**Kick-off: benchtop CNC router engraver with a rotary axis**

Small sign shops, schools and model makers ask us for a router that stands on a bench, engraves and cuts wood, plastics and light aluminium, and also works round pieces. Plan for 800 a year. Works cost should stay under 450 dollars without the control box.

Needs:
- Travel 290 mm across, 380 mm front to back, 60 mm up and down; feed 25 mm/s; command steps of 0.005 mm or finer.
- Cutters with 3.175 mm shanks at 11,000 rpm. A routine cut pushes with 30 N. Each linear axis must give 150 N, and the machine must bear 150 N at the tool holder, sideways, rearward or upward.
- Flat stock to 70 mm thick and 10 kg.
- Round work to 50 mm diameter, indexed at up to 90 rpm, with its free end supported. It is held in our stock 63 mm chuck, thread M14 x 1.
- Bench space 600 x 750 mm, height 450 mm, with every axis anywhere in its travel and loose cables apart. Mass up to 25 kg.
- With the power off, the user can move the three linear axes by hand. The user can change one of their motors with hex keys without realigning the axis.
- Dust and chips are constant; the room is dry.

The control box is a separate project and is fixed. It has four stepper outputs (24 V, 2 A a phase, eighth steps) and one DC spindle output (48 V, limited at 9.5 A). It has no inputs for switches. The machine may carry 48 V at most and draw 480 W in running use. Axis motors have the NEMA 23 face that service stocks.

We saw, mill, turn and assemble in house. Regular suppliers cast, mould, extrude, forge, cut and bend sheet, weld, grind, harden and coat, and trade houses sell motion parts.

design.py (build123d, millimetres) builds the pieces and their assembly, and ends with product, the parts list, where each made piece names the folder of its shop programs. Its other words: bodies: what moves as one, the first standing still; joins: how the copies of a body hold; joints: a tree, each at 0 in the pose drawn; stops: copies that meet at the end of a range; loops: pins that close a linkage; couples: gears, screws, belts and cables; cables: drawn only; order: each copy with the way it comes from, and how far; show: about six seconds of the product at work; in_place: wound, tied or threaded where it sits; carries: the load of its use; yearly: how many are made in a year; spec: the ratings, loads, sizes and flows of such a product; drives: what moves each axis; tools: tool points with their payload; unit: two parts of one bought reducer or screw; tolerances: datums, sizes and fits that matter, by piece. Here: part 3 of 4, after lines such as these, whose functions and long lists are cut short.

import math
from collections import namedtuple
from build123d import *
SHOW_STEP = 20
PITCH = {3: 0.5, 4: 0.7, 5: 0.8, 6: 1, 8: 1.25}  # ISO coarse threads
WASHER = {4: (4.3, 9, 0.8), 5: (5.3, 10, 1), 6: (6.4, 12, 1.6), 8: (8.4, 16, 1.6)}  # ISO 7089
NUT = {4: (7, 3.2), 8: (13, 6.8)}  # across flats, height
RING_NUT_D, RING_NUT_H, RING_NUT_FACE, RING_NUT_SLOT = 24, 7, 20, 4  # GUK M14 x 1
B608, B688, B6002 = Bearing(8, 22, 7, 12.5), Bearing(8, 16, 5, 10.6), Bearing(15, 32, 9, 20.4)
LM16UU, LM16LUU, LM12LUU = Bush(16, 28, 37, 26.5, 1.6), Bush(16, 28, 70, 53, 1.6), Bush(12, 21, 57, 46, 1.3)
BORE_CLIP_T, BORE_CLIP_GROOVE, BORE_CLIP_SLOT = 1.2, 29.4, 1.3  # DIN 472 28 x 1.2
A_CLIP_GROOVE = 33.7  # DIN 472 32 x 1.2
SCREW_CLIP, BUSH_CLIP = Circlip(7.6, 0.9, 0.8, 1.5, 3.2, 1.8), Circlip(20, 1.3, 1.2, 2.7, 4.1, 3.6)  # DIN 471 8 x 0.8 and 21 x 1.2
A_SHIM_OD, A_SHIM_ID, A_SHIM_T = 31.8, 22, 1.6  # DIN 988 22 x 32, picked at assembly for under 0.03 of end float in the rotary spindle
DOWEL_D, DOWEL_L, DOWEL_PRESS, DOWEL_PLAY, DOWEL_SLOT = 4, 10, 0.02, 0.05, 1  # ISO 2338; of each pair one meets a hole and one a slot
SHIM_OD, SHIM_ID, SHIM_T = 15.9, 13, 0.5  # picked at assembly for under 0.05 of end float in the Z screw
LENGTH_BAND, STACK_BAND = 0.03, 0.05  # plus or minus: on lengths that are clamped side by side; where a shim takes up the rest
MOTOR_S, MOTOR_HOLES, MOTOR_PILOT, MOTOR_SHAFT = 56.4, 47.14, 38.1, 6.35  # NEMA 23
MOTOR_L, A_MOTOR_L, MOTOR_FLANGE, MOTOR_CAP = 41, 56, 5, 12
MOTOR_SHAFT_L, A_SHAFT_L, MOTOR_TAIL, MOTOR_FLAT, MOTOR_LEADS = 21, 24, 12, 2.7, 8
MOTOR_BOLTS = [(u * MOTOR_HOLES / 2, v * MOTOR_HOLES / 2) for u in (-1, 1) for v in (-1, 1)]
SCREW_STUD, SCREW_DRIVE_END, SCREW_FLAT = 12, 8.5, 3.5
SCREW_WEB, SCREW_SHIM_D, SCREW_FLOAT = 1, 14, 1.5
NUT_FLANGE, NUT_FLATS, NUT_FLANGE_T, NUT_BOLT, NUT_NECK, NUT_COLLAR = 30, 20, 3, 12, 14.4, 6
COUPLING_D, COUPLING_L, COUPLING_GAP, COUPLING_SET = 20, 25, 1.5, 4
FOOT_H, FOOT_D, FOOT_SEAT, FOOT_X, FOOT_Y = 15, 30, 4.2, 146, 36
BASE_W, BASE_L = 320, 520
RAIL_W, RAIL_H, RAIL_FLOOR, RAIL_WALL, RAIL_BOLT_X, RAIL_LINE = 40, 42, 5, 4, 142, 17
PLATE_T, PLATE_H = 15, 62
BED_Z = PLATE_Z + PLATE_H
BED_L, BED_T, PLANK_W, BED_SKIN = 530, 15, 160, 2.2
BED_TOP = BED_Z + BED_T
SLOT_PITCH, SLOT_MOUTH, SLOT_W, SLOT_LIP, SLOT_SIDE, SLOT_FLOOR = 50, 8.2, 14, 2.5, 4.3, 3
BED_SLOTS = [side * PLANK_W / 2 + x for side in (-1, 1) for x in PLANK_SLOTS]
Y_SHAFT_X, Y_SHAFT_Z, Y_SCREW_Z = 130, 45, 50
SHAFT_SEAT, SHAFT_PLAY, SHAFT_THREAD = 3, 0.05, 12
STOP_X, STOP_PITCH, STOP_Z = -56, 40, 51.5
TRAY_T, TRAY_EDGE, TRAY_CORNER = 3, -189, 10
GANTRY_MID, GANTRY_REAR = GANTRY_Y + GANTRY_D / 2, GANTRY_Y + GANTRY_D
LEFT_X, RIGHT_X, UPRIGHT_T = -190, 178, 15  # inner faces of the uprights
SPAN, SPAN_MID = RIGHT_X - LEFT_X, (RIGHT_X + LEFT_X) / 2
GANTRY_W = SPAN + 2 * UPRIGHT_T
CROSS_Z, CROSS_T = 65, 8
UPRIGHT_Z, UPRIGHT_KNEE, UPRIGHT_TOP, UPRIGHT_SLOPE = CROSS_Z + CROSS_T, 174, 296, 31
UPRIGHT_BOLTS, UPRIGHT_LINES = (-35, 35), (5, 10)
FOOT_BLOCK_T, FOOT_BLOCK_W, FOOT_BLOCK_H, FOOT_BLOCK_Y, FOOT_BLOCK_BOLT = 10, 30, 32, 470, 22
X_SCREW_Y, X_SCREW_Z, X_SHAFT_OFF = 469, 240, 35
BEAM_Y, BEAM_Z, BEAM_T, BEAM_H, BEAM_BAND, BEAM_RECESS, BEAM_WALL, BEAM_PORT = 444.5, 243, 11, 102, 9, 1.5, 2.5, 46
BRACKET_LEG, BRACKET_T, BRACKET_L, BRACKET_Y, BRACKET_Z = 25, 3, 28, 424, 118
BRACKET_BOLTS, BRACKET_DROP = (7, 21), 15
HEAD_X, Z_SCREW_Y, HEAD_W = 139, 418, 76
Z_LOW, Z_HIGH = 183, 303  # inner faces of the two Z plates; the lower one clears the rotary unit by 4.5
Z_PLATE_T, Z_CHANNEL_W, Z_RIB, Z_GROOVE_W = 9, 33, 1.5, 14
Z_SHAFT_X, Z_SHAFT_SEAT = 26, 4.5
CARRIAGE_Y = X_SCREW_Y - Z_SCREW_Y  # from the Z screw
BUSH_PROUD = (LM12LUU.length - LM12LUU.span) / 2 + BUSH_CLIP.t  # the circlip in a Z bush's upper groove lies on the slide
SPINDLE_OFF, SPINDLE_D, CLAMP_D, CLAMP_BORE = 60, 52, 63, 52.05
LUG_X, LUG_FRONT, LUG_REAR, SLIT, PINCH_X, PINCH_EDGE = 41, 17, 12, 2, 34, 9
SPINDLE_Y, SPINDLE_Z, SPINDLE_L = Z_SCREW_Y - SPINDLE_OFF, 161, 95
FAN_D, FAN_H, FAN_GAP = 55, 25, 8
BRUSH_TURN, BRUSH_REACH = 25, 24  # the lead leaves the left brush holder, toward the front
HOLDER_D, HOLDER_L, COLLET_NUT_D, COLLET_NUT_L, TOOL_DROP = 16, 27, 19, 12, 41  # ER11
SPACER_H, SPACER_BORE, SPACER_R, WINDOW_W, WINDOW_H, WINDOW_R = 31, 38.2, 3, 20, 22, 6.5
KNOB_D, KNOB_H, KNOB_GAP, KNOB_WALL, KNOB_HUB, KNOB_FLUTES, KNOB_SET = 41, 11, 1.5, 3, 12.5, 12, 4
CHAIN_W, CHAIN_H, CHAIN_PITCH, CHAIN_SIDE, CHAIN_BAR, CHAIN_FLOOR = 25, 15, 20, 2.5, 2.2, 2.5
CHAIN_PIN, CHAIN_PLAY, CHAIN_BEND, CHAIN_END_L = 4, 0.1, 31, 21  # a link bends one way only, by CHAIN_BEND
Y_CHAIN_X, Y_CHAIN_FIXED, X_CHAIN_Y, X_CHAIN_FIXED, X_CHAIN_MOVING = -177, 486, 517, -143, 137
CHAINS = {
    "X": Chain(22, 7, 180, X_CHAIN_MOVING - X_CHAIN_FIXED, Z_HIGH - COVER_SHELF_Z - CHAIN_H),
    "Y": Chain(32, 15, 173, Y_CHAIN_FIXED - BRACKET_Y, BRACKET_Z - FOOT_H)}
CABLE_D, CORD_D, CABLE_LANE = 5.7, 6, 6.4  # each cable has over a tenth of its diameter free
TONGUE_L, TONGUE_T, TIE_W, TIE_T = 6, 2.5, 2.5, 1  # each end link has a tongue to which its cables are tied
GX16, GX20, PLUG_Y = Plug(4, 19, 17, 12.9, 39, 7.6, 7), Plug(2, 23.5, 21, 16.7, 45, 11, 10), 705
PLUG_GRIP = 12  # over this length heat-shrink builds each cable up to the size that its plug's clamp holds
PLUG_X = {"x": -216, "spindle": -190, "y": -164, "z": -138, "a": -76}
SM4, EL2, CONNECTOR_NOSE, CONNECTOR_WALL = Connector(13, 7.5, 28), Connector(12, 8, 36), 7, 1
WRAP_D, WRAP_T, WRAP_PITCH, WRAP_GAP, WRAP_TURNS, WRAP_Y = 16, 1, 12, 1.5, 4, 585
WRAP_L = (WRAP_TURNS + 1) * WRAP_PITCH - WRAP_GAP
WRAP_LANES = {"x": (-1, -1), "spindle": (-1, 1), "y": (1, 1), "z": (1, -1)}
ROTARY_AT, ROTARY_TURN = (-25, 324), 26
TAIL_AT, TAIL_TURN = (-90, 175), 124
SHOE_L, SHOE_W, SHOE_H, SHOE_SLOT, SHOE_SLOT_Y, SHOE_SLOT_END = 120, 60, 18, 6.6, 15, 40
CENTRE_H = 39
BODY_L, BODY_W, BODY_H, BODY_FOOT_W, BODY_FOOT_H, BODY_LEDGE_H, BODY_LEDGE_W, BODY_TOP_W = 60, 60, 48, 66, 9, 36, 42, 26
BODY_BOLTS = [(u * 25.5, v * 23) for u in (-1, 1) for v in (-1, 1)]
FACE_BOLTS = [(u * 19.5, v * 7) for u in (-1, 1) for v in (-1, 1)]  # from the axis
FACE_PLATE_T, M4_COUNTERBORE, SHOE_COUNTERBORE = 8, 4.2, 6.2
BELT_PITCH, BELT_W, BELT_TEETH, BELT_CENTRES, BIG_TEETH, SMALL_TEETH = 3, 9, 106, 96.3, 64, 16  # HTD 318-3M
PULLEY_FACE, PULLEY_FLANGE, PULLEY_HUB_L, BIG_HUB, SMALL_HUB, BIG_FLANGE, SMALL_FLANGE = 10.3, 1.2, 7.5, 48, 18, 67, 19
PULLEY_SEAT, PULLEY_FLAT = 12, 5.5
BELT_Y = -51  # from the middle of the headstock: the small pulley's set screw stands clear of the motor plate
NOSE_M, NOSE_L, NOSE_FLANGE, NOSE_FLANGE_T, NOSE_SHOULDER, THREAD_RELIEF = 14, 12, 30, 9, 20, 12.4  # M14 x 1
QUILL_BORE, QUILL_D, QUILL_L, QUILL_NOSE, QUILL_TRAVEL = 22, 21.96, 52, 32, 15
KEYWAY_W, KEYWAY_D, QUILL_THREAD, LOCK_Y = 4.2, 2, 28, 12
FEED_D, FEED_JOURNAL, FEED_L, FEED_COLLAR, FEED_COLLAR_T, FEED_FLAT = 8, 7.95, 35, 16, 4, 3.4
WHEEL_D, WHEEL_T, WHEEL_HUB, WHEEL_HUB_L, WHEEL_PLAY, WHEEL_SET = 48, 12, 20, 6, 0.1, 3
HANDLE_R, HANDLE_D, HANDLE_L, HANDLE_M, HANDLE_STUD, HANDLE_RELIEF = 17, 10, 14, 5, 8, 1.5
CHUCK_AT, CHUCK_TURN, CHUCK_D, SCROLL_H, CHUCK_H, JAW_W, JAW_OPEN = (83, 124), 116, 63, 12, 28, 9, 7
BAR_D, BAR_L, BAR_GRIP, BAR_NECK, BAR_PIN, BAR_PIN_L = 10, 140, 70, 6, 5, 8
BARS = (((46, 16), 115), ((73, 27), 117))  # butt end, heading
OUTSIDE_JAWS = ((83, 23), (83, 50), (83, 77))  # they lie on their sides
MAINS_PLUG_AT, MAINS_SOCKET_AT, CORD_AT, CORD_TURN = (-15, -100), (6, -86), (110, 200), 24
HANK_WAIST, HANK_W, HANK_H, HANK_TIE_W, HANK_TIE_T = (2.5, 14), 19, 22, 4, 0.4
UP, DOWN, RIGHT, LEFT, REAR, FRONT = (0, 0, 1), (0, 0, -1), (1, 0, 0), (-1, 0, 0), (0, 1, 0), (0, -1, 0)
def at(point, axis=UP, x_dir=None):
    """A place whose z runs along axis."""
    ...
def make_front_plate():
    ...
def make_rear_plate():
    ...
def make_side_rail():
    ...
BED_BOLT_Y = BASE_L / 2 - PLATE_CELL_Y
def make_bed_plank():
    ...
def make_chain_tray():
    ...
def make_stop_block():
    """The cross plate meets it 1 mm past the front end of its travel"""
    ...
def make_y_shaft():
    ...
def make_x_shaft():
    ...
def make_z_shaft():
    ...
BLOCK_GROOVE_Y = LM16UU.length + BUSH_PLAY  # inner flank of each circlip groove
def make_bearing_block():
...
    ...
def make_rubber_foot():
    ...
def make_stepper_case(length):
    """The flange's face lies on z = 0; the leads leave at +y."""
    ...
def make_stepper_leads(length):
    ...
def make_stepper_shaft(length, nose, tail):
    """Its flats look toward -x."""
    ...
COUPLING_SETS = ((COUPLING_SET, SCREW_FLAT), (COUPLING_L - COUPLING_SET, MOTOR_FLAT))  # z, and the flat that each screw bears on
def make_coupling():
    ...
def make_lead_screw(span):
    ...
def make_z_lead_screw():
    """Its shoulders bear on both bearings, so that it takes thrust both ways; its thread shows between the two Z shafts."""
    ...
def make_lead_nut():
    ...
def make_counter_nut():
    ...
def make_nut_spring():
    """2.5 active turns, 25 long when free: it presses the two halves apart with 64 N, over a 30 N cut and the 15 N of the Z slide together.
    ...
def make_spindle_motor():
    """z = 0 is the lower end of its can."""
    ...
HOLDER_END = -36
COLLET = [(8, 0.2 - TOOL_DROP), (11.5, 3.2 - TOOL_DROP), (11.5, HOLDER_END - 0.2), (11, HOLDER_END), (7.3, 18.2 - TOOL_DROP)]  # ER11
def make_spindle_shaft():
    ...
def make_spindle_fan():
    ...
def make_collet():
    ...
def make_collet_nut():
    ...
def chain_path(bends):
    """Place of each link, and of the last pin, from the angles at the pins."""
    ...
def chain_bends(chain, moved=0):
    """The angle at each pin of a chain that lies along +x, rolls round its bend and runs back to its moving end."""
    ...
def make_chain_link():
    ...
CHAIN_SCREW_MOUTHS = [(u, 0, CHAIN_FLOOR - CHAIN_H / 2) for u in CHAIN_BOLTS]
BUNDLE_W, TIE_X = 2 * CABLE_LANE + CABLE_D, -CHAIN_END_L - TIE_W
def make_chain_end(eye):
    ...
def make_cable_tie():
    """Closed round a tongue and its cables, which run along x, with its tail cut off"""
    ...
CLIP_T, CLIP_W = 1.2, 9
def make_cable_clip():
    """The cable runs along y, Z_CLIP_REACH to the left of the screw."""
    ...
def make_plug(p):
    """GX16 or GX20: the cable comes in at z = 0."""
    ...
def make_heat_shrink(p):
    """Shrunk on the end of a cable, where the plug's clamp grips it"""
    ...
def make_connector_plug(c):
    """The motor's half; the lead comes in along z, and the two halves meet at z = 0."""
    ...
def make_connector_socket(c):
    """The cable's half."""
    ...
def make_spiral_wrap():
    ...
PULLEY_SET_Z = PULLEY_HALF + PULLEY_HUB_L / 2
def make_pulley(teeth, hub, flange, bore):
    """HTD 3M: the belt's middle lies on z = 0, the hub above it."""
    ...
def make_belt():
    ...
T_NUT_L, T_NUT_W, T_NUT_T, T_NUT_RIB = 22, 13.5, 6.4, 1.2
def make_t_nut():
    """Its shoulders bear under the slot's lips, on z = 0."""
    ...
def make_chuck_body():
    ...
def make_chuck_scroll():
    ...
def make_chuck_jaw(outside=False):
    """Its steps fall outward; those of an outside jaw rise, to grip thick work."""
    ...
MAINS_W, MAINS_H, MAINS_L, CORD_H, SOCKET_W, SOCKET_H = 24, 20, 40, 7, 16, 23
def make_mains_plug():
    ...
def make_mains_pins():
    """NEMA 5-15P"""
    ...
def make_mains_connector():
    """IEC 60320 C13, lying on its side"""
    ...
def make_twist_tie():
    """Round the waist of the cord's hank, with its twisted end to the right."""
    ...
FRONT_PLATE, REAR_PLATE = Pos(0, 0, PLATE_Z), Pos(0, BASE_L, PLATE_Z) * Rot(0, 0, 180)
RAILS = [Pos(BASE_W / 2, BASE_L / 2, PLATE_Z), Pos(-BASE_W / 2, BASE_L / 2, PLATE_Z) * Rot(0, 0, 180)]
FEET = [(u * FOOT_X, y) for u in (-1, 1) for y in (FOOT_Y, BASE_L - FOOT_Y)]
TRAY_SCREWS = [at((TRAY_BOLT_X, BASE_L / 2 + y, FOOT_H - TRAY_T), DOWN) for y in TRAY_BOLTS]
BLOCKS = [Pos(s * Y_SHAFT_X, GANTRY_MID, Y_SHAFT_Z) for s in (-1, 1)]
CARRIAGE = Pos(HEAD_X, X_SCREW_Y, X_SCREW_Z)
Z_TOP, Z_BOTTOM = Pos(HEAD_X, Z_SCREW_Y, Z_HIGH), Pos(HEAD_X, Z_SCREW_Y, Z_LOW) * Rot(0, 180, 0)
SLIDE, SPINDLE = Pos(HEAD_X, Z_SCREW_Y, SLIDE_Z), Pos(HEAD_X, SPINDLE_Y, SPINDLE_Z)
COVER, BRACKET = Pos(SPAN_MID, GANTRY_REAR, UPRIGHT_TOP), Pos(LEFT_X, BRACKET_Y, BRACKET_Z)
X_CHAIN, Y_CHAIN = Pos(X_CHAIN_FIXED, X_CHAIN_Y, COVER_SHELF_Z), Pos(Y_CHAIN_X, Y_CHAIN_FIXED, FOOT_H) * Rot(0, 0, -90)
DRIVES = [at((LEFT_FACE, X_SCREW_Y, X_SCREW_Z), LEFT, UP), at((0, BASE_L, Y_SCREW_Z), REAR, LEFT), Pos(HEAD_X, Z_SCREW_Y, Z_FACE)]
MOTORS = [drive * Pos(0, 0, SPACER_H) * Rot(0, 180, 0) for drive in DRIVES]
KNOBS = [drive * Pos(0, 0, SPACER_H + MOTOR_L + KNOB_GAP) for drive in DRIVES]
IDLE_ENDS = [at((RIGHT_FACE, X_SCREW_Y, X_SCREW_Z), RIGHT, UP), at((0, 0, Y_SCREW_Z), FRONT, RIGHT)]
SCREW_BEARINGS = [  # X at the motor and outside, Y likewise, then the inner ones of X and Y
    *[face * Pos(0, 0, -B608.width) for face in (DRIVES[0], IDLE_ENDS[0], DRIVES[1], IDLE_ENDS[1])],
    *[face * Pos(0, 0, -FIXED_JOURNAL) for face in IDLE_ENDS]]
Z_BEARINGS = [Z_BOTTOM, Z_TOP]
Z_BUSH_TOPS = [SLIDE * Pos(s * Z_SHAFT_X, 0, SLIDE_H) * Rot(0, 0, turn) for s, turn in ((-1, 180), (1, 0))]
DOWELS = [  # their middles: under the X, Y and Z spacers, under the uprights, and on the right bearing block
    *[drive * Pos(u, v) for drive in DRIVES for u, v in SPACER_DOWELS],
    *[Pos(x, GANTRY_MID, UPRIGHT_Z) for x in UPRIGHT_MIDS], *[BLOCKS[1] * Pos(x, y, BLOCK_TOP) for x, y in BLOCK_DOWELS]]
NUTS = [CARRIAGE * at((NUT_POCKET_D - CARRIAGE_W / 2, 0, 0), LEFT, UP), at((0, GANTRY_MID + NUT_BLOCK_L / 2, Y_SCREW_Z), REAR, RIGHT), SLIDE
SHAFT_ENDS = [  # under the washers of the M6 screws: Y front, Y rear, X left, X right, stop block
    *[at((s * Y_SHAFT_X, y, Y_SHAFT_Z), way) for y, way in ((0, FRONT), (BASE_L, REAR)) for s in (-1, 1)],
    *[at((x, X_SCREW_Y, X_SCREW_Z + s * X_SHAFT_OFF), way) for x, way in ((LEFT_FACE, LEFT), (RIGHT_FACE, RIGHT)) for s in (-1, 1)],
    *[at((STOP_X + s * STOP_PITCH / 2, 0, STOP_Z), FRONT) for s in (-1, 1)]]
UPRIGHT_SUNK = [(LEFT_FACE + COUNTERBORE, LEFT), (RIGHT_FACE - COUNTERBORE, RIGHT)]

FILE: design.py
PINCHES = [SLIDE * at((PINCH_X, -SPINDLE_OFF - LUG_FRONT, z), FRONT) for z in PINCH_Z]
CHAIN_PLACES = {"X": X_CHAIN, "Y": Y_CHAIN}
BENDS = {axis: chain_bends(chain) for axis, chain in CHAINS.items()}
LINKS = {axis: [CHAIN_PLACES[axis] * place for place in chain_path(BENDS[axis])[:-1]] for axis in CHAINS}
FIXED_ENDS = {axis: place * Pos(0, 0, CHAIN_H / 2) for axis, place in CHAIN_PLACES.items()}
MOVING_ENDS = {axis: FIXED_ENDS[axis] * Pos(chain.reach, 0, chain.rise) * Rot(180 * (axis == "X"), 0, 0) for axis, chain in CHAINS.items()}
CHAIN_SCREWS = [ends[axis] * Pos(mouth) for axis in "XY" for ends in (FIXED_ENDS, MOVING_ENDS) for mouth in CHAIN_SCREW_MOUTHS]
CLIPS = [Z_TOP * Pos(x, y, Z_PLATE_T) * Rot(0, 0, turn) for (x, y), turn in zip(Z_CLIPS, Z_CLIP_TURNS)]
STEPPER_CONNECTORS = [at((-248, 526, 180), (0.6, 0, -0.8), REAR), at((-38, 586, 108), LEFT, FRONT), at((114, 523, 332), LEFT, FRONT)]  # X, Y, Z
SPINDLE_CONNECTOR = Z_TOP * Pos(*Z_CONNECTOR_AT, Z_PLATE_T) * Rot(0, 0, Z_CONNECTOR_TURN) * at((0, 0, CABLE_D / 2 + CLIP_T), REAR, LEFT)
WRAP = at((Y_CHAIN_X, WRAP_Y, WRAP_D / 2), REAR, RIGHT)
PLUGS = {axis: at((x, PLUG_Y, (GX20 if axis == "spindle" else GX16).ring / 2), REAR, RIGHT) for axis, x in PLUG_X.items()}

ROTARY, TAIL = Pos(*ROTARY_AT, BED_TOP) * Rot(0, 0, ROTARY_TURN), Pos(*TAIL_AT, BED_TOP) * Rot(0, 0, TAIL_TURN)
UNITS = [ROTARY, TAIL]


def ahead(unit, y=0, x=0):
    """On a unit's axis, with z toward the work."""
    return unit * at((x, y, CENTRE_H), REAR, RIGHT)


def behind(unit, y, x=0, x_dir=RIGHT):
    """On a unit's axis, with z away from the work."""
    return unit * at((x, y, CENTRE_H), FRONT, x_dir)


def t_bolt(unit, bed_slot, y):
    """Where one of a base's slots, at y, crosses a slot of the bed."""
    start, way = (unit * Pos(0, y)).position, (Rot(unit.orientation) * Pos(RIGHT)).position
    return start + way * (bed_slot - start.X) / way.X


T_BOLTS = [t_bolt(unit, BED_SLOTS[slot], side * SHOE_SLOT_Y) for unit, slot, side in ((ROTARY, 1, 1), (ROTARY, 3, -1), (TAIL, 0, 1), (TAIL, 1, 1))]
A_MOTOR = behind(ROTARY, -BODY_L / 2, BELT_CENTRES, UP)
BIG_PULLEY, SMALL_PULLEY = behind(ROTARY, BELT_Y), ROTARY * at((BELT_CENTRES, BELT_Y, CENTRE_H), REAR, UP)
A_BEARINGS = [ahead(ROTARY, A_REAR), ahead(ROTARY, A_BEARING_Y[1])]
A_CIRCLIPS = [behind(ROTARY, HEADSTOCK_GROOVES[0]), ahead(ROTARY, HEADSTOCK_GROOVES[1])]
HANDWHEEL = behind(TAIL, WHEEL_Z)
CHUCK = Pos(*CHUCK_AT, BED_TOP) * Rot(0, 0, CHUCK_TURN)
CORD = Pos(*CORD_AT, BED_TOP) * Rot(0, 0, CORD_TURN)


def on_flat(place, z, flat, length):
    """A set screw whose tip bears on a flat that looks toward +x."""
    return place * at((flat + length, 0, z), RIGHT)


if __name__ == "__main__":
    side_rail, bed_plank, y_shaft, x_shaft, z_shaft = make_side_rail(), make_bed_plank(), make_y_shaft(), make_x_shaft(), make_z_shaft()
    bearing_block, foot_block, motor_spacer, knob = make_bearing_block(), make_foot_block(), make_motor_spacer(), make_knob()
    slotted_base, tommy_bar, chuck_jaw, t_nut, rubber_foot = make_slotted_base(), make_tommy_bar(), make_chuck_jaw(), make_t_nut(), make_rubber_foot()
    stepper_case, stepper_leads = make_stepper_case(MOTOR_L), make_stepper_leads(MOTOR_L)
    stepper_shaft = make_stepper_shaft(MOTOR_L, MOTOR_SHAFT_L, MOTOR_TAIL)
    coupling, lead_nut, counter_nut, nut_spring = make_coupling(), make_lead_nut(), make_counter_nut(), make_nut_spring()
    y_bush, x_bush, z_bush = make_ball_bush(LM16UU), make_ball_bush(LM16LUU), make_ball_bush(LM12LUU)
    bore_circlip, rotary_circlip = make_bore_circlip(BORE_CLIP_GROOVE), make_bore_circlip(A_CLIP_GROOVE)
    screw_circlip, z_bush_circlip = make_shaft_circlip(SCREW_CLIP), make_shaft_circlip(BUSH_CLIP)
    dowel, screw_shim, outside_jaw = make_dowel(), make_shim(SCREW_SHIM_D, B608.bore, SCREW_WEB), make_chuck_jaw(True)
    inner = {b: make_inner_ring(b) for b in (B608, B688, B6002)}
    outer = {b: make_outer_ring(b) for b in (B608, B688, B6002)}
    cap = {size: make_cap_screw(*size)
        for size in ((3, 10), (4, 10), (4, 12), (4, 16), (4, 20), (4, 45), (5, 10), (5, 16), (5, 20), (5, 30), (6, 16), (6, 20), (6, 25), (6, 30))}
    grub = {size: make_set_screw(*size) for size in ((3, 6), (3, 8), (4, 6), (4, 16))}
    washer, lock_nut = {m: make_washer(m) for m in WASHER}, {m: make_lock_nut(m) for m in NUT}
    button_screw, pan_screw, long_pan_screw = make_button_screw(10), make_pan_screw(10), make_pan_screw(20)
    short_button_screw, sunk_m3, sunk_m5 = make_button_screw(8), make_sunk_screw(3, 6), make_sunk_screw(5, 16)
    stepper_plug, cable_clip, cable_tie = make_plug(GX16), make_cable_clip(), make_cable_tie()
    connector_plug, connector_socket, heat_shrink = make_connector_plug(SM4), make_connector_socket(SM4), make_heat_shrink(GX16)
    chain_link, fixed_end, moving_end = make_chain_link(), make_chain_end(False), make_chain_end(True)

    assembly = Compound(children=[
        FRONT_PLATE * make_front_plate(),  # Front plate-1
        REAR_PLATE * make_rear_plate(),  # Rear plate-1
        *[place * side_rail for place in RAILS],  # Side rail
        *[at((s * RAIL_BOLT_X, y, FOOT_H), DOWN) * cap[6, 16] for s in (1, -1) for y in (PLATE_T / 2, BASE_L - PLATE_T / 2)],  # Rail screw
        *[Pos(x, y, FOOT_H) * rubber_foot for x, y in FEET],  # Rubber foot
        *[at((x, y, FOOT_H - FOOT_SEAT), DOWN) * cap[5, 10] for x, y in FEET],  # Foot screw
        Pos(0, BASE_L / 2, FOOT_H - TRAY_T) * make_chain_tray(),  # Chain tray-1
        *[place * washer[4] for place in TRAY_SCREWS],  # Tray washer
        *[place * Pos(0, 0, WASHER[4][2]) * short_button_screw for place in TRAY_SCREWS],  # Tray screw
        *[Pos(s * PLANK_W / 2, BASE_L / 2, BED_Z) * bed_plank for s in (-1, 1)],  # Bed plank
        *[Pos(x, BASE_L / 2 + s * BED_BOLT_Y, BED_Z + SLOT_FLOOR) * button_screw for x in BED_SLOTS for s in (-1, 1)],  # Bed screw
        Pos(STOP_X, PLATE_T, STOP_Z) * make_stop_block(),  # Stop block-1
        *[at((s * Y_SHAFT_X, PLATE_T - SHAFT_SEAT, Y_SHAFT_Z), REAR) * y_shaft for s in (-1, 1)],  # Y shaft
        *[place * washer[6] for place in SHAFT_ENDS],  # Shaft washer
        *[place * Pos(0, 0, WASHER[6][2]) * cap[6, 25] for place in SHAFT_ENDS],  # Shaft screw
        # gantry
        *[place * bearing_block for place in BLOCKS],  # Bearing block
        *[place * at((0, 0, 0), way) * y_bush for place in BLOCKS for way in (FRONT, REAR)],  # Y ball bush
        *[place * at((0, 0, 0), way, RIGHT) * Pos(0, 0, BLOCK_GROOVE_Y) * bore_circlip for place in BLOCKS for way in (FRONT, REAR)],  # Bush circlip
        Pos(0, GANTRY_MID, Y_SCREW_Z) * make_nut_block(),  # Nut block-1
        Pos(0, GANTRY_MID, CROSS_Z) * make_cross_plate(),  # Cross plate-1
        *[Pos(x, GANTRY_MID + y, UPRIGHT_Z) * cap[4, 16] for x, y in CROSS_BLOCK_BOLTS],  # Block screw
        *[place * Pos(0, 0, -DOWEL_L / 2) * dowel for place in DOWELS],  # Dowel
        Pos(LEFT_X, X_SCREW_Y, X_SCREW_Z) * make_left_upright(),  # Left upright-1
        Pos(RIGHT_X, X_SCREW_Y, X_SCREW_Z) * make_right_upright(),  # Right upright-1
        *[at((x, GANTRY_MID + y, CROSS_Z), DOWN) * cap[6, 20] for x in UPRIGHT_MIDS for y in UPRIGHT_BOLTS],  # Upright screw
        *[Pos(x, FOOT_BLOCK_Y, UPRIGHT_Z) * foot_block for x in FOOT_BLOCK_X],  # Foot block
        *[at((x, FOOT_BLOCK_Y, UPRIGHT_Z + FOOT_BLOCK_BOLT), way) * cap[5, 20] for x, way in UPRIGHT_SUNK],  # Brace screw
        *[at((x, FOOT_BLOCK_Y, CROSS_Z), DOWN) * cap[5, 16] for x in FOOT_BLOCK_X],  # Foot block screw
        Pos(SPAN_MID, BEAM_Y, BEAM_Z) * make_beam(),  # Beam-1
        *[at((x, BEAM_Y, BEAM_Z + s * BEAM_PORT), way) * cap[5, 20] for x, way in UPRIGHT_SUNK for s in (-1, 1)],  # Beam screw

        *[at((LEFT_X - SHAFT_SEAT, X_SCREW_Y, X_SCREW_Z + s * X_SHAFT_OFF), RIGHT) * x_shaft for s in (-1, 1)],  # X shaft
        COVER * make_cover(),  # Cover-1
        *[COVER * Pos(p) * cap[4, 10] for p in COVER_HOLES[0].at],  # Cover top screw
        *[COVER * at(p, REAR) * pan_screw for p in COVER_HOLES[1].at],  # Cover rear screw
        BRACKET * make_chain_bracket(),  # Chain bracket-1
        *[BRACKET * at((BRACKET_T, y, -BRACKET_DROP), RIGHT) * cap[4, 10] for y in BRACKET_BOLTS],  # Bracket screw
        # carriage and head
        CARRIAGE * make_carriage(),  # Carriage-1
        *[CARRIAGE * at((-LM16LUU.length / 2, 0, s * X_SHAFT_OFF), RIGHT) * x_bush for s in (-1, 1)],  # X ball bush
        *[CARRIAGE * place * bore_circlip for place in CARRIAGE_GROOVES],  # X bush circlip
        Z_TOP * make_z_top_plate(),  # Z top plate-1
        Z_BOTTOM * make_z_bottom_plate(),  # Z bottom plate-1
        *[Z_BOTTOM * Pos(x, CARRIAGE_Y + y, Z_PLATE_T) * sunk_m5 for x, y in CARRIAGE_BOTTOM_BOLTS],  # Carriage lower screw
        *[Z_TOP * Pos(x, CARRIAGE_Y + y, Z_PLATE_T) * cap[5, 16] for x, y in CARRIAGE_TOP_BOLTS],  # Carriage upper screw
        *[Pos(HEAD_X + s * Z_SHAFT_X, Z_SCREW_Y, Z_LOW - Z_SHAFT_SEAT) * z_shaft for s in (-1, 1)],  # Z shaft
        *[Z_BOTTOM * Pos(s * Z_SHAFT_X, 0, Z_PLATE_T) * sunk_m5 for s in (-1, 1)],  # Z shaft lower screw
        *[Z_TOP * Pos(s * Z_SHAFT_X, 0, Z_PLATE_T) * sunk_m5 for s in (-1, 1)],  # Z shaft upper screw
        SLIDE * make_z_slide(),  # Z slide-1
        *[place * Pos(0, 0, BUSH_PROUD - LM12LUU.length) * z_bush for place in Z_BUSH_TOPS],  # Z ball bush
        *[place * z_bush_circlip for place in Z_BUSH_TOPS],  # Z bush circlip
        *[place * washer[5] for place in PINCHES],  # Pinch washer
        *[place * Pos(0, 0, WASHER[5][2]) * cap[5, 30] for place in PINCHES],  # Pinch screw
        SPINDLE * make_spindle_motor(),  # Spindle motor-1
        SPINDLE * make_spindle_shaft(),  # Spindle shaft-1
        SPINDLE * Pos(0, 0, SPINDLE_L + FAN_GAP) * make_spindle_fan(),  # Spindle fan-1
        SPINDLE * make_collet(),  # Collet-1
        SPINDLE * make_collet_nut(),  # Collet nut-1
        # drives
        DRIVES[0] * make_lead_screw(GANTRY_W),  # X lead screw-1
        DRIVES[1] * make_lead_screw(BASE_L),  # Y lead screw-1
        DRIVES[2] * make_z_lead_screw(),  # Z lead screw-1
        *[place * lead_nut for place in NUTS],  # Lead nut
        *[place * counter_nut for place in NUTS],  # Counter nut
        *[place * nut_spring for place in NUTS],  # Nut spring
        *[place * Pos(s * NUT_BOLT, 0, NUT_FLANGE_T) * cap[3, 10] for place in NUTS for s in (-1, 1)],  # Nut screw with thread lock
        *[place * outer[B608] for place in SCREW_BEARINGS],  # Screw bearing outer ring
        *[place * inner[B608] for place in SCREW_BEARINGS],  # Screw bearing inner ring
        *[place * outer[B688] for place in Z_BEARINGS],  # Z bearing outer ring
        *[place * inner[B688] for place in Z_BEARINGS],  # Z bearing inner ring
        Z_TOP * Pos(0, 0, B688.width) * make_shim(SHIM_OD, SHIM_ID, SHIM_T),  # Z bearing shim-1
        *[place * screw_circlip for place in DRIVES[:2]],  # Screw circlip
        *[place * Pos(0, 0, B608.width) * screw_shim for place in SCREW_BEARINGS[4:]],  # Screw shim
        *[place * washer[8] for place in IDLE_ENDS],  # End washer
        *[place * Pos(0, 0, WASHER[8][2]) * lock_nut[8] for place in IDLE_ENDS],  # End nut
        *[place * Pos(0, 0, COUPLING_GAP) * coupling for place in DRIVES],  # Coupling
        *[on_flat(p, COUPLING_GAP + z, flat, 6) * grub[4, 6] for p in DRIVES for z, flat in COUPLING_SETS],  # Coupling set screw with thread lock
        *[place * motor_spacer for place in DRIVES],  # Motor spacer
        *[place * stepper_case for place in MOTORS],  # Stepper motor
        *[place * stepper_shaft for place in MOTORS],  # Stepper shaft
        *[place * stepper_leads for place in MOTORS],  # Stepper leads
        *[place * Pos(u, v, SPACER_H + MOTOR_FLANGE) * cap[4, 45] for place in DRIVES for u, v in MOTOR_BOLTS],  # Motor screw
        *[place * knob for place in KNOBS],  # Knob
        *[on_flat(place, KNOB_SET, MOTOR_FLAT, 8) * grub[3, 8] for place in KNOBS],  # Knob set screw
        # wiring
        *[place * chain_link for axis in "XY" for place in LINKS[axis]],  # Chain link
        *[place * fixed_end for place in FIXED_ENDS.values()],  # Chain fixed end
        *[place * moving_end for place in MOVING_ENDS.values()],  # Chain moving end
        *[place * sunk_m3 for place in CHAIN_SCREWS],  # Chain screw with thread lock
        *[place * Pos(TIE_X, 0, 0) * cable_tie for place in (*FIXED_ENDS.values(), *MOVING_ENDS.values())],  # Cable tie
        *[place * cable_clip for place in CLIPS],  # Cable clip
        *[place * Pos(0, 0, 2 * CLIP_T) * cap[4, 10] for place in CLIPS],  # Clip screw
        *[place * connector_plug for place in STEPPER_CONNECTORS],  # Stepper connector plug
        *[place * connector_socket for place in STEPPER_CONNECTORS],  # Stepper connector socket
        SPINDLE_CONNECTOR * make_connector_plug(EL2),  # Spindle connector plug-1
        SPINDLE_CONNECTOR * make_connector_socket(EL2),  # Spindle connector socket-1
        WRAP * make_spiral_wrap(),  # Spiral wrap-1
        *[PLUGS[axis] * stepper_plug for axis in "xyza"],  # Stepper plug
        PLUGS["spindle"] * make_plug(GX20),  # Spindle plug-1
        *[PLUGS[axis] * heat_shrink for axis in "xyza"],  # Stepper cable sleeve
        PLUGS["spindle"] * make_heat_shrink(GX20),  # Spindle cable sleeve-1
        # rotary unit and tailstock
        *[unit * slotted_base for unit in UNITS],  # Slotted base
        *[unit * at((x, y, SHOE_COUNTERBORE), DOWN) * cap[4, 20] for unit in UNITS for x, y in BODY_BOLTS],  # Base screw
        *[behind(unit, -BODY_L / 2) * Pos(x, y, FACE_PLATE_T - M4_COUNTERBORE) * cap[4, 12] for unit in UNITS for x, y in FACE_BOLTS],  # Plate screw
        ROTARY * Pos(0, 0, CENTRE_H) * make_headstock(),  # Headstock-1
        behind(ROTARY, -BODY_L / 2) * make_motor_plate(),  # Motor plate-1
        *[place * outer[B6002] for place in A_BEARINGS],  # Rotary bearing outer ring
        *[place * inner[B6002] for place in A_BEARINGS],  # Rotary bearing inner ring
        *[place * rotary_circlip for place in A_CIRCLIPS],  # Rotary circlip
        ahead(ROTARY, A_BEARING_Y[0]) * make_shim(A_SHIM_OD, A_SHIM_ID, A_SHIM_T),  # Rotary shim-1
        ahead(ROTARY, A_BEARING_Y[0]) * make_bearing_sleeve(),  # Bearing sleeve-1
        ahead(ROTARY) * make_rotary_spindle(),  # Rotary spindle-1
        behind(ROTARY, A_REAR) * make_ring_nut(),  # Bearing nut-1
        BIG_PULLEY * make_pulley(BIG_TEETH, BIG_HUB, BIG_FLANGE, PULLEY_SEAT),  # Large pulley-1
        on_flat(BIG_PULLEY, PULLEY_SET_Z, PULLEY_FLAT, 16) * grub[4, 16],  # Large pulley set screw with thread lock-1
        SMALL_PULLEY * make_pulley(SMALL_TEETH, SMALL_HUB, SMALL_FLANGE, MOTOR_SHAFT),  # Small pulley-1
        on_flat(SMALL_PULLEY, PULLEY_SET_Z, MOTOR_FLAT, 6) * grub[4, 6],  # Small pulley set screw with thread lock-1
        BIG_PULLEY * make_belt(),  # Belt-1
        A_MOTOR * make_stepper_case(A_MOTOR_L),  # Rotary motor-1
        A_MOTOR * Rot(0, 0, 180) * make_stepper_shaft(A_MOTOR_L, A_SHAFT_L, 0),  # Rotary motor shaft-1
        A_MOTOR * make_stepper_leads(A_MOTOR_L),  # Rotary motor leads-1
        *[A_MOTOR * Pos(u, v, FACE_PLATE_T) * long_pan_screw for u, v in MOTOR_BOLTS],  # Rotary motor screw
        *[A_MOTOR * at((u, v, -MOTOR_FLANGE), DOWN, RIGHT) * lock_nut[4] for u, v in MOTOR_BOLTS],  # Rotary motor nut
        *[Pos(p) * Pos(0, 0, -SLOT_LIP) * t_nut for p in T_BOLTS],  # T-nut
        *[Pos(p) * Pos(0, 0, SHOE_H) * washer[6] for p in T_BOLTS],  # T-bolt washer
        *[Pos(p) * Pos(0, 0, SHOE_H + WASHER[6][2]) * cap[6, 30] for p in T_BOLTS],  # T-bolt
        TAIL * Pos(0, 0, CENTRE_H) * make_tailstock_body(),  # Tailstock body-1
        behind(TAIL, -BODY_L / 2) * make_tailstock_end_plate(),  # Tailstock end plate-1
        ahead(TAIL) * make_quill(),  # Quill-1
        ahead(TAIL, QUILL_NOSE) * make_centre(),  # Centre-1
        ahead(TAIL) * make_feed_screw(),  # Feed screw-1
        HANDWHEEL * make_handwheel(),  # Handwheel-1
        on_flat(HANDWHEEL, WHEEL_SET, FEED_FLAT, 6) * grub[3, 6],  # Handwheel set screw with thread lock-1
        HANDWHEEL * Pos(0, HANDLE_R, WHEEL_L) * make_handle(),  # Handle-1
        TAIL * at((KEYWAY_D - QUILL_D / 2 - 0.2 - 16, 0, CENTRE_H), LEFT) * grub[4, 16],  # Key screw with thread lock-1
        TAIL * at((QUILL_D / 2 + LOCK_SCREW_L, LOCK_Y, CENTRE_H), RIGHT) * make_lock_screw(),  # Lock screw-1
        # loose on the bed
        CHUCK * make_chuck_body(),  # Chuck body-1
        CHUCK * make_chuck_scroll(),  # Chuck scroll-1
        *[CHUCK * Pos(0, 0, CHUCK_H) * Rot(0, 0, 120 * k) * chuck_jaw for k in range(3)],  # Chuck jaw
        *[at((x, y, BED_TOP + JAW_W / 2), FRONT, RIGHT) * outside_jaw for x, y in OUTSIDE_JAWS],  # Outside jaw
        *[Pos(*butt, BED_TOP + BAR_D / 2) * Rot(0, 0, heading) * Rot(0, 90, 0) * tommy_bar for butt, heading in BARS],  # Tommy bar
        CORD * Pos(MAINS_PLUG_AT) * make_mains_plug(),  # Mains plug-1
        CORD * Pos(MAINS_PLUG_AT) * make_mains_pins(),  # Mains plug pins-1
        CORD * Pos(MAINS_SOCKET_AT) * make_mains_connector(),  # Mains connector-1
        CORD * Pos(HANK_WAIST) * make_twist_tie(),  # Twist tie-1
    ])


# ================================================================ cables
# The control box, a cabinet of its own, holds the supplies, the drivers and the stop button, which cuts both rails.
# 24 V, 8 A, switching supply: four chopper drivers at 2 A a phase, each through a GX16-4 plug (5 A) and a 4 x 0.5 mm2 cable:
#   Y stepper, direct; X stepper, through the Y chain; Z stepper, through both chains; rotary stepper, over the bed.
#   The X, Y and Z motors each unplug at a latched four-pole connector (3 A).
# 48 V, 12.5 A, with a PWM controller that limits at 9.5 A and a 10 A fuse: the spindle, which at 75 % efficiency draws 8.3 A for its 300 W
#   and 9.3 A at its peak, through a GX20-2 plug (10 A), a 2 x 1 mm2 cable in both chains and a latched two-pole connector (10 A).
# Mains, 110 V, 10 A: the cord that lies on the bed feeds and earths the box, which has the mains fuse.
# The machine itself carries 48 V at most, and no brakes, encoders or switches.
def on(body, *points, place=Location()):
    return [(body, (place * Pos(p[:3])).position, (Rot(place.orientation) * Pos(p[3])).position if len(p) > 3 else None) for p in points]


def cable(points, d=CABLE_D, finish="black rubber"):
    """A point without a direction of its own points from the one before it to the one after."""
    through = []
    for k, (body, p, way) in enumerate(points):
        before, after = points[max(k - 1, 0)][1], points[min(k + 1, len(points) - 1)][1]
        way = way or ((p - before).normalized() if k else Vector()) + ((after - p).normalized() if k < len(points) - 1 else Vector())
        through.append([body, [round(v, 2) for v in p], [round(v, 3) for v in way.normalized()]])
    return {"d": d, "finish": finish, "through": through}


def from_motor(body, place, length=MOTOR_L):
    return on(body, (0, MOTOR_S / 2 + MOTOR_LEADS, MOTOR_CAP / 2 - length, REAR), place=place)


def link_body(axis, n):
    return f"{axis.lower()} link {n}" if n > CHAINS[axis].lying else {"X": "gantry", "Y": "frame"}[axis]


def through_chain(axis, lane, moving):
    """From the moving end to the fixed end."""
    hung = -1 if axis == "X" else 1
    points = on(moving, (-CHAIN_END_L - TONGUE_L, hung * lane, 0, RIGHT), place=MOVING_ENDS[axis])
    for n, place in reversed(list(enumerate(LINKS[axis], 1))):
        points += on(link_body(axis, n), (CHAIN_PITCH / 2, lane, 0, LEFT), place=place)
    return points + on(link_body(axis, 0), (-CHAIN_END_L - TONGUE_L, lane, 0, LEFT), place=FIXED_ENDS[axis])


def through_x_chain(lane):
    y = X_CHAIN_Y + lane
    return [*through_chain("X", lane, "carriage"), *on("gantry", (-204, y, 209.5, LEFT), (-223, y, 190, DOWN), (-207, y, 162))]


def through_y_chain(lane, axis):
    x, level = Y_CHAIN_X + lane, WRAP_LANES[axis][1] * CABLE_D / 2
    return [
        *on("gantry", (x, 474, BRACKET_Z + CHAIN_H / 2, FRONT)), *through_chain("Y", lane, "gantry"),
        *on("frame", (x, BASE_L + 2, FOOT_H + CHAIN_H / 2, REAR), (x, 555, 14 + level, (0, 1, -0.35))), *through_wrap(axis)]


def through_wrap(axis):
    across, level = (side * CABLE_D / 2 for side in WRAP_LANES[axis])
    return [*on("frame", *[(across, -level, z, UP) for z in (0, WRAP_L)], place=WRAP), *to_plug(axis)]


def to_plug(axis):
    return on("frame", (0, 0, 0, UP), (0, 0, PLUG_GRIP, UP), place=PLUGS[axis])


def connector_end(body, place, size, side):
    """side: -1 on the motor's half, 1 on the cable's."""
    return on(body, (0, 0, side * size.length / 2, UP), place=place)


def through_clip(clip):
    return on("carriage", *[(-Z_CLIP_REACH, y, CABLE_D / 2 + CLIP_T, REAR) for y in (-CLIP_W / 2, CLIP_W / 2)], place=clip)


def hank():
    """The mains cord, wound three times in a figure of eight."""
    points = []
    for k, (shift, z) in enumerate(((0, 3.5), (4, 10), (-3, 16.5))):
        near, far = -28 + 2 * k, 58 - 5 * k
        points += [
            (shift + 3, 14, z, (0.45, 1, 0)), (shift + 23, far, z, REAR), (shift + 4, far + 19, z, LEFT), (shift - 15, far, z, FRONT),
            (shift - 2, 14, z + 3, (0.35, -1, 0)), (shift + 9, near, z + 3, FRONT), (shift - 10, near - 19, z + 3, LEFT),
            (shift - 29, near, z + 3, REAR)]
    return points[:-4]


CABLES = [
    cable([  # spindle: its lead, then its cable
        *on("slide", (-BRUSH_REACH, 0, SPINDLE_L + 2, (-1, 0, -0.15)), place=SPINDLE * Rot(0, 0, BRUSH_TURN)),
        *on("slide", (88, 347, 264, (-0.8, 0.25, 0.65)), (77, 364, 290, (0.2, 0.75, 0.8))),
        *through_clip(CLIPS[0]), *connector_end("carriage", SPINDLE_CONNECTOR, EL2, -1)]),
    cable([  # spindle, through both chains
        *connector_end("carriage", SPINDLE_CONNECTOR, EL2, 1), *through_clip(CLIPS[1]),
        *on("carriage", (96, 530, 314, REAR), (76, 550, 309, (-1, 0, -0.2)), (56, 530, 302, (0, -1, -0.2)), (76, 510.6, 295.5, RIGHT)),
        *through_x_chain(-CABLE_LANE), *on("gantry", (-183, 503, 146)), *through_y_chain(0, "spindle")]),
    cable([  # Z stepper
        *from_motor("carriage", MOTORS[2]), *on("carriage", (149, 480, 373), (159, 501, 356), (148, 518, 337)),
        *connector_end("carriage", STEPPER_CONNECTORS[2], SM4, -1)]),
    cable([  # Z stepper, through both chains
        *connector_end("carriage", STEPPER_CONNECTORS[2], SM4, 1), *on("carriage", (82, 523.4, 314, DOWN), (100, 523.4, 295.5, RIGHT)),
        *through_x_chain(CABLE_LANE), *on("gantry", (-176, 508, 146)), *through_y_chain(CABLE_LANE, "z")]),
    cable([  # X stepper
        *from_motor("gantry", MOTORS[0]), *on("gantry", (-269, 526, 219, (0.2, 0, -1))), *connector_end("gantry", STEPPER_CONNECTORS[0], SM4, -1)]),
    cable([*connector_end("gantry", STEPPER_CONNECTORS[0], SM4, 1), *on("gantry", (-196, 513, 134)), *through_y_chain(-CABLE_LANE, "x")]),
    cable([*from_motor("frame", MOTORS[1]), *connector_end("frame", STEPPER_CONNECTORS[1], SM4, -1)]),  # Y stepper
    cable([*connector_end("frame", STEPPER_CONNECTORS[1], SM4, 1), *on("frame", (-104, 566, 76), (-152, 553, 32)), *through_wrap("y")]),
    cable([  # rotary stepper
        *from_motor("frame", A_MOTOR, A_MOTOR_L),
        *on("frame", (41, 38, 48, (0, 1, 0.35)), (43, 70, 49), (48, 104, 20), (52, 140, 3.5, (0.2, 1, 0)), place=ROTARY),
        *on("frame", (-52, 520, BED_TOP + 3, REAR), (-56, 556, 66, DOWN), (-62, 600, 3, REAR)), *to_plug("a")]),
    cable(on("frame", (MAINS_PLUG_AT[0], MAINS_PLUG_AT[1] + MAINS_L / 2, CORD_H, REAR), (-18, -30, 3.5), *hank(),
             (MAINS_SOCKET_AT[0] + 2, 0, 17), (MAINS_SOCKET_AT[0], MAINS_SOCKET_AT[1] + MAINS_L / 2, CORD_H, FRONT), place=CORD), CORD_D),
]


# ================================================================ product
def copies(name, *numbers):
    """copies("Pin", 1, 2), or copies("Pin", range(1, 5))"""
    return [f"{name}-{n}" for number in numbers for n in (number if isinstance(number, range) else [number])]


def each(name, count):
    return copies(name, range(1, count + 1))


def put(names, way=UP, travel=40, place=Location()):
    return {"put": [names] if isinstance(names, str) else names, "from": [round(v, 5) for v in (Rot(place.orientation) * Pos(way)).position],
        "travel": travel}


def group(name, first, *steps):
    return {"group": name, "steps": [{"put": [first] if isinstance(first, str) else first}, *steps]}


def rings(name, n):
    return [f"{name} outer ring-{n}", f"{name} inner ring-{n}"]


def screw_set(axis):
    n = "XYZ".index(axis) + 1
    return [f"{axis} lead screw-1", f"Lead nut-{n}", f"Counter nut-{n}", f"Nut spring-{n}"]


def shaft_screws(numbers, way):
    return [put(copies("Shaft washer", *numbers), way), put(copies("Shaft screw", *numbers), way)]


def chain_group(n):
    """Each link's cheeks spring open over the studs of the one before; the finished cables are drawn through by their small connectors."""
    axis = "XY"[n - 1]
    return group(
        f"{axis} chain", f"Chain fixed end-{n}", *[{"put": [name], "in_place": "opened"} for name in (*LINK_COPIES[axis], f"Chain moving end-{n}")])


def drive_steps(n):
    place = DRIVES[n - 1]
    return [
        put(copies("Dowel", 2 * n - 1, 2 * n), UP, 10, place),
        put(f"Coupling-{n}", UP, 20, place), put(f"Coupling set screw with thread lock-{2 * n - 1}", RIGHT, 10, place),
        put(f"Motor spacer-{n}", UP, 40, place), put([f"Stepper motor-{n}", f"Stepper shaft-{n}", f"Stepper leads-{n}"], UP, 30, place),
        put(copies("Motor screw", range(4 * n - 3, 4 * n + 1)), UP, 50, place), put(f"Coupling set screw with thread lock-{2 * n}", RIGHT, 30, place),
        put(f"Knob-{n}", UP, 15, place), put(f"Knob set screw-{n}", RIGHT, 22, place)]


def turning_with_screw(n):
    return [f"{'XYZ'[n - 1]} lead screw-1", f"Coupling-{n}", *copies("Coupling set screw with thread lock", 2 * n - 1, 2 * n),
        f"Stepper shaft-{n}", f"Knob-{n}", f"Knob set screw-{n}"]


def fixed_drive_parts(n):
    return [f"Motor spacer-{n}", f"Stepper motor-{n}", f"Stepper leads-{n}", *copies("Motor screw", range(4 * n - 3, 4 * n + 1)),
        *copies("Dowel", 2 * n - 1, 2 * n), *connector("Stepper", n)]


def connector(motor, n):
    return [f"{motor} connector plug-{n}", f"{motor} connector socket-{n}"]


def bearings_of_screw(n):
    """The X or Y screw's three bearings, by their numbers."""
    return (2 * n - 1, 2 * n, 4 + n)


def clamped_on_screw(n):
    return [*copies("Screw bearing inner ring", *bearings_of_screw(n)), f"Screw shim-{n}", f"Screw circlip-{n}", f"End washer-{n}", f"End nut-{n}"]


def nut_parts(n):
    return [f"Lead nut-{n}", f"Counter nut-{n}", f"Nut spring-{n}", *copies("Nut screw with thread lock", 2 * n - 1, 2 * n)]


def joint(name, kind, parent, child, place, way=UP, **more):
    return {"name": name, "type": kind, "on": parent, "moves": child, "at": list(place.position), "axis": put([], way, 0, place)["from"], **more}


def chain_hinges(axis):
    numbers = range(CHAINS[axis].lying + 1, CHAINS[axis].links + 1)
    return [
        joint(link_body(axis, n), "hinge", link_body(axis, n - 1), link_body(axis, n), LINKS[axis][n - 1], FRONT,
              range=[-BENDS[axis][n - 1], CHAIN_BEND - BENDS[axis][n - 1]], limp=True) for n in numbers]


def chain_move(axis, position):
    chain = CHAINS[axis]
    bends = chain_bends(chain, position if axis == "X" else -position)
    in_bend = bends.index(max(bends)) + 2
    return {link_body(axis, n + 1): round(bends[n] - BENDS[axis][n], 4) for n in range(chain.lying, chain.links - 1) if n != in_bend}


def show(*targets):
    moves, now = [], {"x": 0, "y": 0, "z": 0, "a": 0, "spindle": 0}
    for target, seconds in targets:
        start, target = dict(now), {**target, "spindle": now["spindle"] + 1440 * seconds}
        steps = max([1, *[math.ceil(abs(target[axis] - start[axis]) / SHOW_STEP) for axis in "xy" if axis in target]])
        for k in range(1, steps + 1):
            now.update({name: round(start[name] + (value - start[name]) * k / steps, 3) for name, value in target.items()})
            moves.append({"move": {**now, **chain_move("X", now["x"]), **chain_move("Y", now["y"])}, "seconds": seconds / steps, "steady": steps > 1})
    return moves


def thread(male, d, pitch, start, end, **more):
    return {"male": male, "d": d, "pitch": pitch, "from": list(start), "to": list(end), **more}


def made(folder, material="aluminium 6063-T6", finish="anodised aluminium", **more):
    return {"folder": folder, "material": material, "finish": finish, **more}


def bought(name, finish="black steel", material=None, grams=None, **more):
    return {"bought": name, "finish": finish, **({"material": material, "grams": grams} if material else {}), **more}


def fits(table, datum, *faces, band=LENGTH_BAND):
    """Seats, bores and dowel holes are H7. The floors of seats, and the faces given by a point, are held to the datum face."""
    holes = [(h, at(p, h.along)) for h in table if h.kind in ("seat", "bore", "ream") for p in h.at]
    floors = [(place * Pos(h.d / 2 - 1, 0, h.depth)).position for h, place in holes if h.kind == "seat" and not h.through]
    return {"general": "ISO 2768-mK", "datums": [list(datum)], "features": [
        *[{"at": list((place * Pos(0, 0, h.depth / 2)).position), "d": h.d, "size": "H7", "position": 0.04} for h, place in holes],
        *[{"at": list(point), "place": band} for point in (*floors, *faces)]]}


def cut_to_length(r, length):
    """A turned piece whose ends are found at radius r."""
    return fits([], (r, 0, 0), (r, 0, length))


def long_screw(span, grams):
    return bought(LEAD_SET, "bright steel", "steel C45", grams, threads=[thread(True, 8, PITCH[8], (0, 0, -span - SCREW_STUD), (0, 0, -span))])


def pulley(teeth, hub, bore, grams):
    return bought(f"timing pulley HTD 3M, {teeth} teeth, 9 mm belt, bore {bore}", "aluminium", "aluminium 6061", grams,
                  threads=[thread(False, 4, PITCH[4], (bore / 2, 0, PULLEY_SET_Z), (hub / 2, 0, PULLEY_SET_Z))])


LEAD_SET = "trapezoidal lead screw Tr12 x 4 (P2), two starts, ends machined, with sprung anti-backlash nut"
STEPPER = "NEMA stepper motor 23, 56 x 41, double D shaft 6.35, 2 A, 0.55 N m"
A_STEPPER = "NEMA stepper motor 23, 56 x 56, D shaft 6.35, 2 A, 1.2 N m"
SPINDLE_UNIT = "brushed DC spindle motor 52 mm, 48 V 300 W, 11000 rpm, 0.26 N m, with fan, suppression capacitors and ER11 holder"
CHUCK_UNIT = "three-jaw scroll chuck K01-63, M14 x 1"
DRAG_CHAIN = "drag chain 10 x 20, pitch 20, bend radius 38, with pivoting end links and tie tongues"
CORD_UNIT = "mains cord 1.2 m, NEMA 5-15P to IEC C13, 10 A"
LINK_COPIES = {"X": each("Chain link", len(LINKS["X"])), "Y": each("Chain link", len(LINKS["X"]) + len(LINKS["Y"]))[len(LINKS["X"]):]}
CONNECTORS = [*[("Stepper", n, place) for n, place in enumerate(STEPPER_CONNECTORS, 1)], ("Spindle", 1, SPINDLE_CONNECTOR)]
BAR, PLATE, SHAFTING = "steel C45", "aluminium 6061-T6", "hardened shaft steel"
DARK, BLACK = "#45463f anodised aluminium", "#1c1c1e anodised aluminium"

product = {
    "name": "Desktop CNC router engraver four axes",
    "yearly": 800,
    "pieces": {
        "Front plate": made("front_plate"), "Rear plate": made("rear_plate"), "Side rail": made("side_rail"), "Bed plank": made("bed_plank"),
        "Chain tray": made("chain_tray", "aluminium 5052-H32"), "Stop block": made("stop_block", PLATE),
        "Y shaft": made("y_shaft", SHAFTING, "ground steel"), "X shaft": made("x_shaft", SHAFTING, "ground steel"),
        "Z shaft": made("z_shaft", SHAFTING, "ground steel"),
        "Bearing block": made("bearing_block"), "Nut block": made("nut_block"), "Cross plate": made("cross_plate", PLATE),
        "Left upright": made("left_upright"), "Right upright": made("right_upright"), "Foot block": made("foot_block", PLATE),
        "Beam": made("beam"), "Cover": made("cover"), "Chain bracket": made("chain_bracket"),
        "Carriage": made("carriage"), "Z top plate": made("z_top_plate"), "Z bottom plate": made("z_bottom_plate"), "Z slide": made("z_slide"),
        "Motor spacer": made("motor_spacer", finish=BLACK), "Knob": made("knob", "PA6-GF30", "black plastic"),
        "Slotted base": made("slotted_base", PLATE, DARK), "Headstock": made("headstock"), "Tailstock body": made("tailstock_body"),
        "Motor plate": made("motor_plate", PLATE, DARK), "Tailstock end plate": made("tailstock_end_plate", PLATE, DARK),
        "Rotary spindle": made("rotary_spindle", BAR, "bright steel", threads=[
            thread(True, NOSE_M, 1, (0, 0, LOCK_THREAD[0]), (0, 0, LOCK_THREAD[1])),
            thread(True, NOSE_M, 1, (0, 0, NOSE_Z + 2), (0, 0, NOSE_Z + NOSE_L))]),
        "Bearing sleeve": made("bearing_sleeve", BAR, "bright steel"),
        "Quill": made("quill", BAR, "bright steel",
            threads=[thread(False, FEED_D, PITCH[FEED_D], (0, 0, QUILL_TAIL), (0, 0, QUILL_TAIL + QUILL_THREAD), left=True)]),
        "Centre": made("centre", "tool steel O1", "ground steel"),

        "Feed screw": made("feed_screw", BAR, "bright steel",
            threads=[thread(True, FEED_D, PITCH[FEED_D], (0, 0, FEED_COLLAR_Z + FEED_RUN_OUT), (0, 0, FEED_TIP), left=True)]),
        "Handwheel": made("handwheel", PLATE, BLACK,
            threads=[thread(False, HANDLE_M, PITCH[HANDLE_M], (0, HANDLE_R, WHEEL_L), (0, HANDLE_R, WHEEL_HUB_L))]),
        "Handle": made("handle", PLATE, BLACK, threads=[thread(True, HANDLE_M, PITCH[HANDLE_M], (0, 0, -HANDLE_STUD), (0, 0, -HANDLE_RELIEF))]),
        "Tommy bar": made("tommy_bar", "alloy steel 42CrMo4", "blackened steel"),
        # drives and guides
        "Stepper motor": bought(STEPPER, "black paint", "laminated steel", 425),
        "Stepper shaft": bought(STEPPER, "ground steel", "stainless steel 303", 20),
        "Stepper leads": bought(STEPPER, "black plastic", "copper wire in pvc", 1),
        "Rotary motor": bought(A_STEPPER, "black paint", "laminated steel", 660),
        "Rotary motor shaft": bought(A_STEPPER, "ground steel", "stainless steel 303", 20),
        "Rotary motor leads": bought(A_STEPPER, "black plastic", "copper wire in pvc", 1),
        "Spindle motor": bought(SPINDLE_UNIT, "bright steel", "steel", 720),
        "Spindle shaft": bought(SPINDLE_UNIT, "ground steel", "steel", 95, threads=[thread(True, 14, 0.75, (0, 0, HOLDER_END), (0, 0, -HOLDER_L))]),
        "Spindle fan": bought(SPINDLE_UNIT, "black plastic", "PA6", 18),
        "Collet": bought("ER11 collet 3.175, DIN 6499", "ground steel", "spring steel", 8),
        "Collet nut": bought("ER11-A collet nut M14 x 0.75", "blackened steel", "steel", 12,
            threads=[thread(False, 14, 0.75, (0, 0, COLLET[1][1]), (0, 0, COLLET_NUT_L - TOOL_DROP))]),
        "X lead screw": long_screw(GANTRY_W, 290), "Y lead screw": long_screw(BASE_L, 380),
        "Z lead screw": bought(LEAD_SET, "blackened steel", "steel C45", 97),
        "Lead nut": bought(LEAD_SET, "black plastic", "acetal (POM)", 5),
        "Counter nut": bought(LEAD_SET, "black plastic", "acetal (POM)", 1.5),
        "Nut spring": bought(LEAD_SET, "steel", "spring steel", 3),
        "Coupling": bought("flexible slit coupling 20 x 25, bores 6.35 and 8", "aluminium", "aluminium 7075", 17, threads=[
            thread(False, 4, PITCH[4], (B608.bore / 2, 0, z), (COUPLING_D / 2, 0, z)) for z, _ in COUPLING_SETS]),
        "Y ball bush": bought("linear ball bush 16 x 28 x 37, standard, 774 N", "ground steel", "bearing steel", 69),
        "X ball bush": bought("linear ball bush 16 x 28 x 70, long, 1230 N", "ground steel", "bearing steel", 145),
        "Z ball bush": bought("linear ball bush 12 x 21 x 57, long, 657 N", "ground steel", "bearing steel", 80),
        **{f"{name} {side} ring": bought(f"BEARING {size}", "bright steel")
           for name, size in (("Screw bearing", 608), ("Z bearing", 688), ("Rotary bearing", 6002)) for side in ("inner", "outer")},
        **{name: bought("bore circlip DIN 472 28 x 1.2", "black steel", "spring steel", 1.8, flexible=True)
           for name in ("Bush circlip", "X bush circlip")},
        "Z bush circlip": bought("shaft circlip DIN 471 21 x 1.2", "black steel", "spring steel", 1.4, flexible=True),
        "Rotary shim": bought("shim ring 22 x 32 x 1.6, steel, DIN 988, picked to the stack in steps of 0.05", "steel", "steel", 5.2),
        "Screw shim": bought("shim ring 8 x 14 x 1, steel, DIN 988, picked to the web in steps of 0.02", "steel", "steel", 0.8),
        "Rotary circlip": bought("bore circlip DIN 472 32 x 1.2", "black steel", "spring steel", 2.2, flexible=True),
        "Screw circlip": bought("shaft circlip DIN 471 8 x 0.8", "black steel", "spring steel", 0.2, flexible=True),
        "Z bearing shim": bought("bearing shim ring 13 x 16 x 0.5, from a set in steps of 0.05", "steel", "steel", 0.3),
        "Large pulley": pulley(BIG_TEETH, BIG_HUB, PULLEY_SEAT, 135), "Small pulley": pulley(SMALL_TEETH, SMALL_HUB, MOTOR_SHAFT, 10),
        "Belt": bought("timing belt HTD 3M, 3 mm pitch, 9 wide, endless, 318 long, 106 teeth", "black rubber", "rubber", 7, flexible=True),
        "Chuck body": bought(CHUCK_UNIT, "bright steel", "steel", 380, threads=[thread(False, NOSE_M, 1, (0, 0, 0), (0, 0, NOSE_L + 2))]),
        "Chuck scroll": bought(CHUCK_UNIT, "blackened steel", "steel", 170), "Chuck jaw": bought(CHUCK_UNIT, "grey steel", "steel", 28),
        "Outside jaw": bought("outside jaws for three-jaw scroll chuck K01-63, set of three", "grey steel", "steel", 28),
        # wiring
        **{name: bought(DRAG_CHAIN, "black plastic", "PA6", 2.5) for name in ("Chain link", "Chain fixed end", "Chain moving end")},
        "Cable tie": bought("nylon tie wrap 2.5 wide, closed round a flat bundle", "black plastic", "PA6", 0.2),
        "Cable clip": bought("nylon cable clamp, R type, for 6 mm cable and M4 screw", "white plastic", "PA6", 0.6),
        "Stepper plug": bought("GX aviation plug GX16-4, 4 contacts, 200 V, 5 A", "nickel", "zinc alloy, nickel plated", 24),
        "Spindle plug": bought("GX aviation plug GX20-2, 2 contacts, 250 V, 10 A", "nickel", "zinc alloy, nickel plated", 36),
        "Stepper cable sleeve": bought("heat-shrink sleeve 9/3, glue-lined, cut to length", "black plastic", "LDPE", 0.15),
        "Spindle cable sleeve": bought("heat-shrink sleeve 12/4, heavy wall, glue-lined, cut to length", "black plastic", "LDPE", 0.6),
        **{f"{motor} connector {half}": bought(f"wire-to-wire connector {half}, {size}, with crimp contacts", finish, "PA6", grams)
           for motor, size, finish, grams in (
               ("Stepper", "SM type, 4 poles, 250 V, 3 A", "black plastic", 1.2), ("Spindle", "EL type, 2 poles, 300 V, 10 A", "white plastic", 1.8))
           for half in ("plug", "socket")},
        "Spiral wrap": bought("spiral cable wrap, 14 inside, cut to length", "black plastic", "LDPE", 2.3, flexible=True),
        "Twist tie": bought("wire twist tie, 4 wide, plastic coated", "black plastic", "PVC", 0.3, flexible=True),
        "Mains plug": bought(CORD_UNIT, "black plastic", "PVC", 20), "Mains plug pins": bought(CORD_UNIT, "nickel", "brass", 6),
        "Mains connector": bought(CORD_UNIT, "black plastic", "PVC", 22),
        # fasteners
        "Rubber foot": bought("rubber foot 30 x 15, screw hole M5, with moulded-in washer, 21 kg", "black rubber", "rubber", 11),
        "T-nut": bought("T-slot nut for profile, slot 8, M6, steel", "zinc steel", "mild steel", 14,
            threads=[thread(False, 6, PITCH[6], (0, 0, T_NUT_RIB), (0, 0, -T_NUT_T))]),
        "Bearing nut": bought("slotted bearing lock nut GUK M14 x 1, self-locking with nylon insert", "zinc steel", "steel", 12,
            threads=[thread(False, NOSE_M, 1, (0, 0, 0), (0, 0, RING_NUT_H))]),
        "Dowel": bought("ISO2338 4x10", "ground steel"),
        "Lock screw": bought("knurled thumb screw M5 x 20, with collar, head 20 x 11.5", "black steel", "steel", 17,
            threads=[thread(True, 5, PITCH[5], (0, 0, 0), (0, 0, -LOCK_SCREW_L))]),
